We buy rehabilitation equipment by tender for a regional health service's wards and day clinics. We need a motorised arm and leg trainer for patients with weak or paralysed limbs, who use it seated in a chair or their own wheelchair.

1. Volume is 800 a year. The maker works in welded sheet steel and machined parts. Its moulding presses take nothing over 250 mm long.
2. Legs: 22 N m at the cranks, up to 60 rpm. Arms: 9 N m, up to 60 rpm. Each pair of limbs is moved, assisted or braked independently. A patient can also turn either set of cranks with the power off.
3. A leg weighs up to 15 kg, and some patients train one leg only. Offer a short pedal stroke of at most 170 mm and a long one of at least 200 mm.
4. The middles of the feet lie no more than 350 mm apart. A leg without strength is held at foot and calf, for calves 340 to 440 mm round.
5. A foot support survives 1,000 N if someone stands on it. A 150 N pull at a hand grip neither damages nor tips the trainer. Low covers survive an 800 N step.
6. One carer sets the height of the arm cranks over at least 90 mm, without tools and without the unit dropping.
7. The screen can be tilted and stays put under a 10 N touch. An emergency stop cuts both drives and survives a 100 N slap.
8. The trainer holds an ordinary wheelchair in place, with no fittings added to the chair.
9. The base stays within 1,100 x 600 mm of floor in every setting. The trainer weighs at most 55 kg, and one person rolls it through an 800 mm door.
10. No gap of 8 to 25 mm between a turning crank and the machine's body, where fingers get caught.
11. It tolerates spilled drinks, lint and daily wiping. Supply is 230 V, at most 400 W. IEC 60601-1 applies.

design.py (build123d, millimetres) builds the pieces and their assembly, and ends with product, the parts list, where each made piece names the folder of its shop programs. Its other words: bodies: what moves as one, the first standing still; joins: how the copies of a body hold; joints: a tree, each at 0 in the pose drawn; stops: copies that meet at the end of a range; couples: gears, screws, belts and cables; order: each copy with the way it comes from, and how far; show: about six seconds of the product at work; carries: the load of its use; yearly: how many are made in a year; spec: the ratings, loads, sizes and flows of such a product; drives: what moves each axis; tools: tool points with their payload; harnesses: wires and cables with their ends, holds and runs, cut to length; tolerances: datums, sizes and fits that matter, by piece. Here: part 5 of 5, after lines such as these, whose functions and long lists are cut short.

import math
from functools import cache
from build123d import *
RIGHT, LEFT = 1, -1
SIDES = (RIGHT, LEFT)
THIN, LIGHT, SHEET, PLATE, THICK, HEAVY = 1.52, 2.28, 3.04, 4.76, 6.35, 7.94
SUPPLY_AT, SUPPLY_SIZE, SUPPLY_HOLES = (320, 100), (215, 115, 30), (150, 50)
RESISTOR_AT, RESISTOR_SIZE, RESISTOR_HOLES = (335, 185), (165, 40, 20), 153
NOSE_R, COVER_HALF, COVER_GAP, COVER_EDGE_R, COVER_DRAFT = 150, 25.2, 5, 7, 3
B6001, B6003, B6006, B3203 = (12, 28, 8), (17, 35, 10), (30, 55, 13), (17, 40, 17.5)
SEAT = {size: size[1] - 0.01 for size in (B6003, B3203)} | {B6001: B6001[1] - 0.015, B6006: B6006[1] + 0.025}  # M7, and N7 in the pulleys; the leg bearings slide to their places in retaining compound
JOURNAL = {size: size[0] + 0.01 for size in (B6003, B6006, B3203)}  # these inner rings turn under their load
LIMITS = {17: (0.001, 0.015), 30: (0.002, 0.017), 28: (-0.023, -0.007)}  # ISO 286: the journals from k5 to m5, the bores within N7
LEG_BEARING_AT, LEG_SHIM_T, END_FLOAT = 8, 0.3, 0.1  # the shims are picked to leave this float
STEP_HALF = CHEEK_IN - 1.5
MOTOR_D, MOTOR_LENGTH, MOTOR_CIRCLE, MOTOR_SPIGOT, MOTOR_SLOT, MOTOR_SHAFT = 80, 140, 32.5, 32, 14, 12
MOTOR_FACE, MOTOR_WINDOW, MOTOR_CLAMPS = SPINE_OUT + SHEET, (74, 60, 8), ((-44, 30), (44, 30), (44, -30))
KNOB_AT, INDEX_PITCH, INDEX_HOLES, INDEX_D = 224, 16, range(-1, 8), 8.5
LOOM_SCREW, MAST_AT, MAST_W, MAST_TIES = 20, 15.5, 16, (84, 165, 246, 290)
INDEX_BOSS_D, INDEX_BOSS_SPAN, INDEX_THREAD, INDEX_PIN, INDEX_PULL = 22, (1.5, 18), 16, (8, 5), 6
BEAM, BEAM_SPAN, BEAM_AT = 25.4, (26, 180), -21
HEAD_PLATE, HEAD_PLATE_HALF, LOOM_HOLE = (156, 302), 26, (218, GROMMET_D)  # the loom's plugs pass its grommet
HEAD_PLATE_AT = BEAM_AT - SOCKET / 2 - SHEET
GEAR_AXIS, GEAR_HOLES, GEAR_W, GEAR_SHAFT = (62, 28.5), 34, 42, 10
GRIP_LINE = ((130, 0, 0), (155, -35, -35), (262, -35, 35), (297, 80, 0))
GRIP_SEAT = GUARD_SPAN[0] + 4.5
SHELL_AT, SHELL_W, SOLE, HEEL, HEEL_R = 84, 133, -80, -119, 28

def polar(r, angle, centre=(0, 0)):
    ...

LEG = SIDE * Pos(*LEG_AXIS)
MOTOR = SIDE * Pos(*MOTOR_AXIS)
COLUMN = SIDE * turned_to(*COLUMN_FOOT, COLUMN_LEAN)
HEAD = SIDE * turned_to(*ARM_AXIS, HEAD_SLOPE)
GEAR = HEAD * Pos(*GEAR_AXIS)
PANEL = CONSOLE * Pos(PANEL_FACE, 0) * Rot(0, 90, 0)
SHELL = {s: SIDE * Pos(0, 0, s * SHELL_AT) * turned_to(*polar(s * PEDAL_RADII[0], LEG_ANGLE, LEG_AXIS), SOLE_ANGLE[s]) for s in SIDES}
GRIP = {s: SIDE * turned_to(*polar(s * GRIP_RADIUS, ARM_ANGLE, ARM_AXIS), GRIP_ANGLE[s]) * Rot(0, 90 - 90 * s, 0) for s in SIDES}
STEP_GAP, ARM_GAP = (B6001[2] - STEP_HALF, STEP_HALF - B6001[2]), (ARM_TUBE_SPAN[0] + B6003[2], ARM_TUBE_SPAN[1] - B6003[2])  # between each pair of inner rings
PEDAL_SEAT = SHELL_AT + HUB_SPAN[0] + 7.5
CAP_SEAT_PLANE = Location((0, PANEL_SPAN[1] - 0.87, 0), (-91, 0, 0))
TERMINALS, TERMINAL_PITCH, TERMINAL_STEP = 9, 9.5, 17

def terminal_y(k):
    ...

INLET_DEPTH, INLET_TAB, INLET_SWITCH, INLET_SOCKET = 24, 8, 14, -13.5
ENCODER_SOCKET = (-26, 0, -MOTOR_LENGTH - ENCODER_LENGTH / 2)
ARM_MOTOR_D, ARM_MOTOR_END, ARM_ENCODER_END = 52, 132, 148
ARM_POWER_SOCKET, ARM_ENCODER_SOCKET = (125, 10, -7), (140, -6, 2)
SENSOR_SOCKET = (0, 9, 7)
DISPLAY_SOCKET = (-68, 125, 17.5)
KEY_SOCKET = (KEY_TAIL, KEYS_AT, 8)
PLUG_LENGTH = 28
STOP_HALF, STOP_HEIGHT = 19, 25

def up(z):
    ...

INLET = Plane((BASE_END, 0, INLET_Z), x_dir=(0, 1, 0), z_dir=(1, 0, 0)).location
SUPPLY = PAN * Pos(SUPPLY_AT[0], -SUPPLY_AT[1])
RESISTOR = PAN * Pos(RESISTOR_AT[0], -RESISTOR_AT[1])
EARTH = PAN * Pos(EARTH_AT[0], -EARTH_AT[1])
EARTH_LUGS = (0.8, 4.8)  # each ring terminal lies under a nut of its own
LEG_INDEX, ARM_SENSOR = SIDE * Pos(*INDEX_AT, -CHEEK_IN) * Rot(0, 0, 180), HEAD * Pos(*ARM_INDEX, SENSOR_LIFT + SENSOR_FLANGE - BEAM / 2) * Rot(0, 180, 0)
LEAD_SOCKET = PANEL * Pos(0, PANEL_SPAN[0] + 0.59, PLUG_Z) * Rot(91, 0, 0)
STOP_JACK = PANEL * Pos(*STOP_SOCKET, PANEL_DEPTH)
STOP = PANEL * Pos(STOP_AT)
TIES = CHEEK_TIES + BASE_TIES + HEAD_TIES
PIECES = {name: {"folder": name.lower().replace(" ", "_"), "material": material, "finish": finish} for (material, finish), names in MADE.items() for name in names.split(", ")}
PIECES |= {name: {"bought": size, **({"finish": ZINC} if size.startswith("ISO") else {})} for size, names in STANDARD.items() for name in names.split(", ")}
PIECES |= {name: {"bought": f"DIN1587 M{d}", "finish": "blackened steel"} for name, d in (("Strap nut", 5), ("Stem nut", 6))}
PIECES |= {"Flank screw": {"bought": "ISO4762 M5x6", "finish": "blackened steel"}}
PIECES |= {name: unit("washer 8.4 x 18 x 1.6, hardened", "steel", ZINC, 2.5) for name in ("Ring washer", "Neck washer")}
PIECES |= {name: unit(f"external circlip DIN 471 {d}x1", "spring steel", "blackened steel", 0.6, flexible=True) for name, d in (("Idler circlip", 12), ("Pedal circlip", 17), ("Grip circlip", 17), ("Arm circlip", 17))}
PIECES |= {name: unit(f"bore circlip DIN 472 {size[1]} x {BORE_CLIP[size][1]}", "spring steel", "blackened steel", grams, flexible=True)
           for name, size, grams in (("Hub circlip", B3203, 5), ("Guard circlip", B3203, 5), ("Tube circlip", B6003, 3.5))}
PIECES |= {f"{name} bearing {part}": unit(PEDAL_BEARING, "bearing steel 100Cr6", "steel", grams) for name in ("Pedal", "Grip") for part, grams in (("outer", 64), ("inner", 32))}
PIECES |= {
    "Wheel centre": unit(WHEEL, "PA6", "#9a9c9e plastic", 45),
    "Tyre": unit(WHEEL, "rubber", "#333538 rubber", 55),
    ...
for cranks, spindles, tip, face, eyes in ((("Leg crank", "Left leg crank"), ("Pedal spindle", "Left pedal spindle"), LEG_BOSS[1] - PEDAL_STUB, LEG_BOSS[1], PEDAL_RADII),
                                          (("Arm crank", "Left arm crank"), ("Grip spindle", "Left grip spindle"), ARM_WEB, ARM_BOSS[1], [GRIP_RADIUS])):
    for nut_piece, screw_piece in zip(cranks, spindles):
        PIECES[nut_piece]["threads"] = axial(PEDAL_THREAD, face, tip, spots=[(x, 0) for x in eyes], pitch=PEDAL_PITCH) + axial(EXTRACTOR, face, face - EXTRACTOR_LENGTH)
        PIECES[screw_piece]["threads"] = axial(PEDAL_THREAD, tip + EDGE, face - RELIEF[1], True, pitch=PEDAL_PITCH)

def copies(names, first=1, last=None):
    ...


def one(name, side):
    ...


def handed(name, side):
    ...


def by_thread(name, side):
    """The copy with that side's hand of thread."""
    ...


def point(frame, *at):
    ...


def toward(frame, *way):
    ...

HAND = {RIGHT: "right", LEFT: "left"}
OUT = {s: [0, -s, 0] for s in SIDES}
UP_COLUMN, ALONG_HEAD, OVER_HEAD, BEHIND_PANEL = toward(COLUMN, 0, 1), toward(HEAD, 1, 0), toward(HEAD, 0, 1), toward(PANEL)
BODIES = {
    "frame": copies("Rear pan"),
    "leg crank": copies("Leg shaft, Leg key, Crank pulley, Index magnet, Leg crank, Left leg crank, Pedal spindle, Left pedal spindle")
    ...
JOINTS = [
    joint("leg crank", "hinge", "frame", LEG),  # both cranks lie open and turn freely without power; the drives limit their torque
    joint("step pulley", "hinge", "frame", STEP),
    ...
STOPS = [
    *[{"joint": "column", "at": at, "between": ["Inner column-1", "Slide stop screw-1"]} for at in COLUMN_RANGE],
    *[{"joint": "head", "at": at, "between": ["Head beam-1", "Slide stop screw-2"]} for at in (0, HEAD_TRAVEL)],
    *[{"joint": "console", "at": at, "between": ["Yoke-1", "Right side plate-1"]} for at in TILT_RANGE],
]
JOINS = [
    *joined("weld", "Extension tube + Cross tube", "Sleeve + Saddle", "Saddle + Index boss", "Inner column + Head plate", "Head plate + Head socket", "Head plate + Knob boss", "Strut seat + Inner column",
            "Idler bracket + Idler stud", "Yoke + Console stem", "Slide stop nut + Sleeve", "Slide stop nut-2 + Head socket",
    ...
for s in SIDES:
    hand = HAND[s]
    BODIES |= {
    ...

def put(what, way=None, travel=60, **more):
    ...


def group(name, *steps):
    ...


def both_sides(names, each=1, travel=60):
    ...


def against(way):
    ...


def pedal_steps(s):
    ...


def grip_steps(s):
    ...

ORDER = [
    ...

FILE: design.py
    group("panel", put("Console front"), put(copies("Console insert", 1, 4), BEHIND_PANEL), put("Console cap", toward(PANEL * CAP_SEAT_PLANE)),
          put(copies("Console cap screw", 1, 2), path=[toward(PANEL * CAP_SEAT_PLANE, 0, 0, -20), toward(PANEL, 0, 0, 50)]), put("Key foil, Stop key, Start key", against(BEHIND_PANEL)),
          put("Console socket", toward(LEAD_SOCKET)), put("Socket nut", path=[toward(LEAD_SOCKET, 0, 0, -15), toward(PANEL, 0, 0, 50)]), put("Display", BEHIND_PANEL),
          put(copies("Console standoff", 1, 4), BEHIND_PANEL), put("Console board", BEHIND_PANEL), put(copies("Console board screw", 1, 4), BEHIND_PANEL),
          put("@back", BEHIND_PANEL), put(copies("Console screw", 1, 4), BEHIND_PANEL)),
    group("stop", put("Stop bracket"), put("Stop housing, Stop button", toward(PANEL, 0, 1)), put(copies("Stop housing screw", 1, 2), toward(PANEL, 0, -1), 80)),
    put("@panel", against(BEHIND_PANEL)), put("@stop", BEHIND_PANEL), put(copies("Stem nut", 1, 3), BEHIND_PANEL), put("Stop plug", BEHIND_PANEL),
    put("Console plug", path=[toward(LEAD_SOCKET, 0, 0, 10), toward(PANEL, 0, 10, -70)]),
    *[put(one("Rear hood", s), OUT[s], 220) for s in SIDES],
    *[put(copies("Hood screw", k, k + 1) + copies("Hood screw", k + 4, k + 5), [x, 0, 0]) for k, x in ((1, 1), (3, -1))],
    *[put(by_thread("Leg crank", s), OUT[s]) for s in SIDES], *both_sides("Crank washer, Crank screw, Crank cap"),
    *[step for s in SIDES for step in pedal_steps(s) + grip_steps(s)],
]


# 230 V, 1.8 A: inlet with fuse T4A and two-pole switch, to the supply (Mains), on fully insulated receptacles; its earth goes to a stud on the pan (Earth).
# 24 V, 14.6 A: supply to the drive board (Supply), through fuse F1 15 A, an ideal diode and the stop relay K1 to both bridges; 680 ohm across K1 charges their capacitors first.
# 24 V, 1 A behind F2, on the supply's side of the diode: logic, console, fans and stop loop. 5 V: one converter on each board, 1 A and 2 A.
# Leg motor, 10 A, held to 11.3 A by U14: bridge U1 U2 and fuse F3 12 A (Leg motor). Its encoder: J5 (Leg encoder). Leg index sensor: J8 (Housing).
# Arm motor, 3.8 A, held to 5.1 A by U14: bridge U3 U4 and fuse F4 5 A. Its encoder and index sensor: J6, filtered. Both through Housing and Column, which part under the nose cap.
# Brake resistor, 7.5 A pulses: chopper Q2 (Supply); its thermostat, which lies in the stop loop, and its fans: J9. The supply has its own fan.
# Console: display and keys on its own board, by RS-485 on J7 (Housing, Column, Console lead, Console feed).
# RS-485 is a screened twisted pair of its own beside the arm motor's wires, biased and with its screen grounded on the drive board alone.
# Stop button (Stop lead, Stop feed, then as the console): one closed contact carries K1's coil current, the other keeps both bridges enabled (HOLD).


def end(on, by, frame, at, out, row=None, **more):
    return {"on": on, "by": by, "at": point(frame, *at), "out": toward(frame, *out), **({"row": toward(frame, *row)} if row else {}), **more}


def plug(ref, board="Drive board-1", **more):
    return {"board": board, "ref": ref, **more}


def terminals(k):
    return end("Power supply-1", "fork", SUPPLY, (SUPPLY_SIZE[0] / 2 - 8, terminal_y(k), SUPPLY_SIZE[2] - 13), (1, 0, 0), (0, -1, 0), pitch=TERMINAL_PITCH)


def tied(k, bundle, **more):
    return {"tie": f"Tie mount-{k}", "at": point(TIES[k - 1], 0, 0, 4.2 + bundle / 2), "along": toward(TIES[k - 1], 1, 0), **more}


def via(frame, *spots):
    return [point(frame, *at) for at in spots]


def wires(start, stop, nets, size, colours, amps, first=1, onto=1):
    return [[net, f"{start}.{first + k}", f"{stop}.{onto + k}", f"{size} {colour}", amps] for k, (net, colour) in enumerate(zip(nets.split(), colours.split()))]


def beside_bus(cores):
    return [core for core in cores if core[0] not in BUS]


def bus_pair(start, stop, first, onto):
    """first and onto are the pins of BUS_A; the screen's drain wire lies four pins further on."""
    cores = [[net, str(first + k), str(onto + k), colour, amps] for net, k, colour, amps in ((BUS[0], 0, "white", 0.06), (BUS[1], 1, "green", 0.06), ("GND", 4, "grey", 0))]
    return [{"kind": "2x0.14 screened twisted pair", "d": 2.4, "from": start, "to": stop, "cores": cores}]


def lead(name, after, a, b, run, *cores, cover=None):
    return {"name": name, "after": after, "ends": {"a": a, "b": b}, "runs": [{"via": ["a", *run, "b"], **({"cover": cover} if cover else {})}], "wires": wires("a", "b", *cores)}


TAB_END = -INLET_DEPTH - INLET_TAB
ENCODER = ("+5V GND {0}_A {0}_B", "AWG26 flex", "red black white green", 0.04)
INDEX = ("+5V GND {0}_Z", "AWG26 flex", "red black yellow", 0.01)
CONSOLE_CORES, BUS = ("AWG26 flex", "red black white green orange violet", 0.25), ("BUS_A", "BUS_B")
GEARMOTOR = GEAR * up(-BEAM / 2)
MAST_TOP = COLUMN * Pos(0, MAST_TIES[-1])  # the loom turns over on one side of the gas spring, and hangs on the other in a U that rolls with the column
TURN_OVER = ((4, -20, 13), (-13, 6, 14), (-15, 20, 14), (-9, 30, 15), (2, 33, 15), (12, 26, 13), (14, 14, 8))
SLACK_U = ((14, -15, -10), (16, -30, -15), (11, -44, -16), (-1, -50, -15), (-12, -44, -11), (-16, -26, -5), (-15, 30, -9), (-8, 90, -14), (4, 130, -14), (13, 165, -7))
CONSOLE_NETS, STOP_NETS = "+24V_F GND BUS_A BUS_B HOLD STOP", "+24V_F GND HOLD STOP"
NOSE, FOOT_PAIR, HEAD_PAIR = LEG * Rot(0, 0, 113), (NOSE_R + 15, 0, 14), (100, ARM_MOTOR_D / 2 + 2, GEAR_W - 4)
# What goes up the column: its plug on the board and first pin there, its first pin in the nose cap's pair, its end in the head, its wires
RISERS = [("bridge", 1, 1, "motor", ("ARM_M1 ARM_M2", "AWG20 flex", "red black", 3.8)), ("bus", 1, 3, "console", (CONSOLE_NETS, *CONSOLE_CORES)),
          ("sensors", 5, 10, "arm index", (INDEX[0].format("ARM"), *INDEX[1:])), ("sensors", 1, 13, "encoder", (ENCODER[0].format("ARM"), *ENCODER[1:]))]
IN_HEAD, UNDER_CAP = {"after": "Head knob-1"}, {"after": "Neck screw-1"}
HARNESSES = [
    lead("Mains", "Power supply-1", end("Mains inlet-1", "spade 4.8", INLET, (0, INLET_SWITCH, TAB_END), (0, 0, -1), (1, 0, 0), pitch=8), terminals(7.5),
         [140, [425, -14, 74], [425, -34, 73], [444, -54, 60], [452, -72, 40]], "L N", "0.75 mm2", "brown blue", 1.8, cover="sleeve"),
    {"name": "Earth", "after": "Power supply-1",
     "ends": {"inlet": end("Mains inlet-1", "spade 4.8", INLET, (0, INLET_SOCKET + 2, TAB_END), (0, 0, -1)), "supply": terminals(6),
              "stud": end("Earth stud-1", "ring M4", EARTH, (0, 0, EARTH_LUGS[0]), (-1, 0.4, 0), (0, 0, 1)), "onward": end("Earth stud-1", "ring M4", EARTH, (0, 0, EARTH_LUGS[1]), (0, -1, 0), (0, 0, 1))},
     "runs": [["inlet", 135, [420, -6, 55], [421, -22, 66], [423, -38, 60], [430, -39, 30], "stud"], ["onward", 60, [456, -80, 20], [446, -93, 30], "supply"]],
     "wires": wires("inlet", "stud", "PE", "0.75 mm2", "green-yellow", 0) + wires("onward", "supply", "PE", "0.75 mm2", "green-yellow", 0)},
    {"name": "Supply", "after": "Board screw-1",
     "ends": {"supply": terminals(2.5), "board": plug("J1"), "chopper": plug("J4"), "cut-out": plug("J9"),
              "resistor": end("Brake resistor-1", "lead", RESISTOR, (RESISTOR_SIZE[0] / 2 - 13, 0, 12), (1, 0, 0), (0, 1, 0), pitch=4)},
     "holds": {"t8": tied(8, 8.4), "t9": tied(9, 8.4), "t10": tied(10, 5.4), "y": {"at": [243, 45, 46], "along": [0, 0.8, 0.6]}},
     "runs": [["supply", 145, [446, -122, 46], [430, -95, 60], [405, -58, 55], "t8"], ["resistor", 105, [425, -176, 36], [410, -146, 52], "t10", 90, [398, -62, 54], "t8"],
              ["t8", 102, "t9", 125, [252, -42, 46], [245, -27, 38], [245, 27, 38], "y"], ["y", 80, [234, 68, 72], "board"], ["y", 60, [250, 72, 58], "chopper"], ["y", 55, [232, 58, 56], "cut-out"]],
     "wires": wires("supply", "board", "GND +24V", "AWG14 silicone", "black red", 14.6)
     + [["VM", "chopper.1", "resistor.1", "AWG16 silicone white", 5], ["BRAKE", "chopper.3", "resistor.2", "AWG16 silicone white", 5],
        ["STOP", "cut-out.1", "resistor.3", "AWG26 silicone black", 0.02], ["COOL", "cut-out.2", "resistor.4", "AWG26 silicone black", 0.02]]
     + wires("cut-out", "resistor", "GND +24V_F", "AWG26 silicone", "blue red", 0.1, 3, 5)},
    lead("Leg motor", "Board screw-1", plug("J2"), end("Leg motor-1", "lead", MOTOR, (*polar(MOTOR_D / 2, 160), 11 - MOTOR_FACE - MOTOR_LENGTH), polar(1, 160), (0, 0, 1), pitch=4),
         [60, [311, 168, 72]], "LEG_M1 LEG_M2", "AWG14 silicone", "red black", 10),
    lead("Leg encoder", "Board screw-1", plug("J5"), end("Leg motor-1", "JST PH 4", MOTOR * up(-MOTOR_FACE), ENCODER_SOCKET, (-1, 0, 0), (0, 1, 0)),
         [60, [314, 193, 54], [328, 182, 60]], ENCODER[0].format("LEG"), *ENCODER[1:]),
    {"name": "Housing", "after": "Crank belt-1",
     "ends": {"bridge": plug("J3"), "sensors": plug("J6"), "bus": plug("J7"), "index": plug("J8"),
              "leg index": end("Index sensor-1", "JST PH 3", LEG_INDEX, SENSOR_SOCKET, (0, 1, 0), (1, 0, 0)),
              "pair": end("Right leg cover-1", "Micro-Fit 2x8", NOSE, FOOT_PAIR, (0, 1, 0), (1, 0, 0), mates="Column.pair", **UNDER_CAP)},
     "holds": {"y": {"at": [299, 72, 58], "along": [-0.2, -0.9, -0.4]}, **{f"t{k}": tied(k, 6.6) for k in range(1, 8)}},
     "runs": [["bridge", 80, [307, 120, 64], "y"], ["sensors", 65, [305, 103, 58], "y"], ["bus", 52, [306, 100, 55], "y"], ["index", 42, [305, 90, 52], "y"],
              {"via": ["y", 115, [293, 42, 40], [291, 24, 38], [284, 12, 52], "t1", 88, "t2", 100, [142, 14, 140], "t3", 72, "t4", 86, "t5", 100, [88, 11, 374], "t6", 89, [12, 11, 425], "t7",
                       125, [-68, 10, 421], [-86, 6, 430], [-92, 0, 443], [-91, -8, 460], "pair"], "cover": "braid"},
              ["t3", 135, [90, 11, 198], [30, 11, 192], "leg index"]],
     "wires": beside_bus(wire for start, first, pin, _, cores in RISERS for wire in wires(start, "pair", *cores, first, pin)) + wires("index", "leg index", INDEX[0].format("LEG"), *INDEX[1:]),
     "cables": bus_pair("bus", "pair", 3, 5)},
    {"name": "Column", "after": "@inner column",
     "ends": {"pair": end("Right leg cover-1", "Micro-Fit 2x8", NOSE, FOOT_PAIR, (0, -1, 0), (1, 0, 0), mates="Housing.pair", **UNDER_CAP),
              "arm index": end("Index sensor-2", "JST PH 3", ARM_SENSOR, SENSOR_SOCKET, (0, 1, 0), (1, 0, 0), **IN_HEAD),
              "motor": end("Arm gearmotor-1", "JST VH 2", GEARMOTOR, ARM_POWER_SOCKET, (1, 0, 0), (0, 1, 0), **IN_HEAD),
              "encoder": end("Arm gearmotor-1", "JST PH 4", GEARMOTOR, ARM_ENCODER_SOCKET, (0, 0, -1), (0, 1, 0), **IN_HEAD),
              "console": end("Arm gearmotor-1", "Micro-Fit 2x4", GEARMOTOR, HEAD_PAIR, (1, 0, 0), (0, 0, 1), mates="Console lead.pair", **IN_HEAD)},
     "holds": {**{name: {"tie": "Loom mast-1", "at": point(COLUMN, MAST_AT - 3.3, y), "along": toward(COLUMN, 0, *way), "after": "Loom mast-1"}
                  for name, y, way in zip(("foot", "middle", "upper", "mast"), MAST_TIES, ((1, 0), (1, 0), (1, 0.4), (-1, -0.7)))},  # the top one is tied crosswise, and leads down into the U
               "t11": tied(11, 6.6, **IN_HEAD), "t12": tied(12, 2.2, **IN_HEAD),
               "top": {"by": "tape", "on": "Arm gearmotor-1", "at": point(GEARMOTOR, 116, ARM_MOTOR_D / 2 + 1.4, GEAR_W / 2), "along": ALONG_HEAD, **IN_HEAD}},
     "runs": [{"via": ["pair", 140, *via(COLUMN, (-24, 19, 4), (-4, 12, 0), (10, 22, 0), (12, 45, 0)), "foot", 81, "middle", 82, "upper"], "cover": "braid"},
              {"via": ["upper", 142, *via(MAST_TOP, *TURN_OVER), "mast"], "cover": "braid", "dressed": True},
              {"via": ["mast", 384, *via(MAST_TOP, *SLACK_U), *via(HEAD, (LOOM_HOLE[0] + 3, HEAD_PLATE_AT - 4), (LOOM_HOLE[0] + 3, HEAD_PLATE_AT + 10)), "t11"], "cover": "braid"},
              ["t11", 65, *via(HEAD, (218, 48, -4), (208, 42, -20)), "motor"], ["t11", 90, *via(HEAD, (222, 48, -6), (214, 30, -28), (203, 23, -26)), "encoder"],
              ["t11", 60, *via(HEAD, (208, 53, 8)), "top", 120, "t12", 75, *via(HEAD, (14, 56, -5)), "arm index"], ["t11", 70, *via(HEAD, (208, 51, 18)), "console"]],
     "wires": beside_bus(wire for _, _, pin, stop, cores in RISERS for wire in wires("pair", stop, *cores, pin)), "cables": bus_pair("pair", "console", 5, 3)},
    {"name": "Console lead", "after": "Head knob-1",
     "ends": {"pair": end("Arm gearmotor-1", "Micro-Fit 2x4", GEARMOTOR, HEAD_PAIR, (-1, 0, 0), (0, 0, 1), mates="Column.console"),
              "console": end("Console socket-1", "M12 8", LEAD_SOCKET, (0, 0, PLUG_LENGTH), (0, 0, 1), drawn="Console plug-1", after="Console plug-1")},
     "holds": {"t13": tied(13, 4.4, after="@right plate")},
     "runs": [{"via": ["pair", 116, *via(HEAD, (128, 64, 21), (112, 54, 27), (119, 41, 36), (142, 42, 42)), "t13",
                       225, *via(HEAD, (215, 50, 47), (246, 58, 36), (228, 82, 10), (175, 82, 0)), "console"], "cover": "dark grey sleeve"}],
     "wires": beside_bus(wires("pair", "console", CONSOLE_NETS, *CONSOLE_CORES)), "cables": bus_pair("pair", "console", 3, 3)},
    lead("Console feed", "Console board screw-1", plug("J1", "Console board-1"), end("Console socket-1", "lead", LEAD_SOCKET, (0, 0, -12), (0, 0, -1), (1, 0, 0), pitch=1.2),
         [80, *via(PANEL, (0, 90, 40), (0, 64, 22))], CONSOLE_NETS, *CONSOLE_CORES),
    lead("Display", "Console board screw-1", plug("J3", "Console board-1"), end("Display-1", "JST PH 4", PANEL, DISPLAY_SOCKET, (0, 0, 1), (0, -1, 0)),
         [60, *via(PANEL, (-50, 125, 40))], "+5V GND LCD_TX LCD_RX", "AWG26 flex", "red black white green", 0.8),
    lead("Keys", "Console board screw-1", plug("J4", "Console board-1"), end("Key foil-1", "JST PH 3", PANEL, KEY_SOCKET, (0, 0, 1), (1, 0, 0)),
         [80, *via(PANEL, (-30, 88, 39), (-34, 54, 28))], "START HALT GND", "AWG26 flex", "green red black", 0.001),
    lead("Stop feed", "Console board screw-1", plug("J2", "Console board-1"), end("Stop socket-1", "lead", STOP_JACK, (0, 0, -12), (0, 0, -1), (1, 0, 0), pitch=1.5),
         [125, *via(PANEL, (40, 104, 40), (70, 95, 30), (66, 62, 20))], STOP_NETS, "AWG26 flex", "red black orange violet", 0.02),
    {"name": "Stop lead",
     "ends": {"a": end("Stop housing-1", "mould", STOP, (STOP_HALF, 12, 0), (1, 0, 0)),
              "b": end("Stop socket-1", "M12 4", STOP_JACK, (0, PLUG_LENGTH, 7), (0, 0, 1), drawn="Stop plug-1", exit=toward(PANEL, 0, 1))},
     "runs": [["a", 135, *via(PANEL, (44, 172, 68), (48, 120, 58)), "b"]],
     "cables": [{"kind": "4x0.14 grey cable", "d": 3.8, "from": "a", "to": "b",
                 "cores": [[net, str(k), str(k), colour, 0.02] for k, (net, colour) in enumerate(zip(STOP_NETS.split(), ("brown", "white", "green", "yellow")), 1)]}]},
]


def ring_seats(nominal, drawn, *places):
    """The limits of a turned piece's bearing seats, which lie at these places on its axis."""
    band = [round(nominal + limit - drawn, 3) for limit in LIMITS[nominal]]
    return {"general": "ISO 2768-mK", "features": [{"at": [0, drawn / 2, z], "size": band, "ra": 0.8} for z in places]}


TOLERANCES = {
    "Leg shaft": ring_seats(B6006[0], JOURNAL[B6006], *[s * (LEG_BEARING_AT + B6006[2] / 2) for s in SIDES]),
    "Arm shaft": ring_seats(B6003[0], JOURNAL[B6003], ARM_GAP[0] - B6003[2] / 2, ARM_GAP[1] + B6003[2] / 2),
    **dict.fromkeys(("Pedal spindle", "Left pedal spindle"), ring_seats(B3203[0], JOURNAL[B3203], PEDAL_SEAT + B3203[2] / 2)),
    **dict.fromkeys(("Grip spindle", "Left grip spindle"), ring_seats(B3203[0], JOURNAL[B3203], GRIP_SEAT + B3203[2] / 2)),
    "Step pulley": ring_seats(B6001[1], SEAT[B6001], *[s * (STEP_HALF - B6001[2] / 2) for s in SIDES]),
    "Idler roller": ring_seats(B6001[1], SEAT[B6001], B6001[2]),
}

SPIN = 720
product = {
    "name": "Motorised arm and leg rehabilitation trainer",
    "yearly": 800,
    "pieces": PIECES,
    "bodies": BODIES,
    "joins": JOINS,
    "joints": JOINTS,
    "stops": STOPS,
    "couples": [
        {"follows": "step pulley", "drive": "leg crank", "between": ["Step pulley-1", "Crank pulley-1"], "belt": "Crank belt-1"},
        {"follows": "idler", "drive": "leg crank", "between": ["Idler roller-1", "Crank pulley-1"], "belt": "Crank belt-1", "crossed": True},
        {"follows": "leg rotor", "drive": "step pulley", "between": ["Motor pulley-1", "Step pulley-1"], "belt": "Motor belt-1"},
        {"follows": "arm rotor", "drive": "arm crank", "between": ["Gearmotor pulley-1", "Arm pulley-1"], "belt": "Arm belt-1"},
    ],
    "drives": [  # 1.3 N m x 20 x 0.85 at the legs, 3.2 N m x 3 x 0.95 at the arms, both to 60 rpm
        {"joint": "leg crank", "by": ["Leg motor-1", "Leg motor shaft-1"], "rated": 22, "peak": 25, "speed": 360},
        {"joint": "arm crank", "by": ["Arm gearmotor-1", "Gearmotor shaft-1"], "rated": 9, "peak": 12, "speed": 360},
    ],
    "tools": [
        *[{"on": handed("foot shell", s), "at": point(SHELL[s], 0, 0, s * SHELL_W / 2), "payload_kg": 15} for s in SIDES],
        *[{"on": one("Grip hose", s), "at": point(GRIP[s], 0, 0, GRIP_LINE[-1][0]), "payload_kg": 4} for s in SIDES],
    ],
    "tolerances": TOLERANCES,
    "order": ORDER,
    "harnesses": HARNESSES,
    "show": [
        {"move": {"console": -20}, "seconds": 1},
        {"move": {"leg crank": -SPIN, "arm crank": -SPIN, **{f"{hand} {part}": SPIN for hand in HAND.values() for part in ("pedal", "grip")}}, "seconds": 4, "steady": True},
        {"move": {"column knob": 360, "column pin": INDEX_PULL, "head knob": 360}, "seconds": 0.5},
        {"move": {"column": -4 * INDEX_PITCH, "head": 25, "console": 0}, "seconds": 1.2},
        {"move": {"column knob": 0, "column pin": 0, "head knob": 0}, "seconds": 0.4},
    ],
    "carries": [{"on": [handed("foot shell", s)], "newtons": 445} for s in SIDES],  # a 15 kg leg, and 22 N m at the short radius
    "spec": {"grams": 47000, "size": [None, None, 1283], "volts": 230, "watts": 400,
             "loads": [{"on": handed("foot shell", RIGHT), "newtons": 1000, "way": toward(SHELL[RIGHT], 0, -1), "at": point(SHELL[RIGHT], 0, SOLE + SHEET, SHELL_W / 2)},
                       {"on": "Grip tube-1", "newtons": 150, "way": [-1, 0, 0], "at": point(GRIP[RIGHT], 0, 0, GRIP_LINE[-1][0])}]},
}
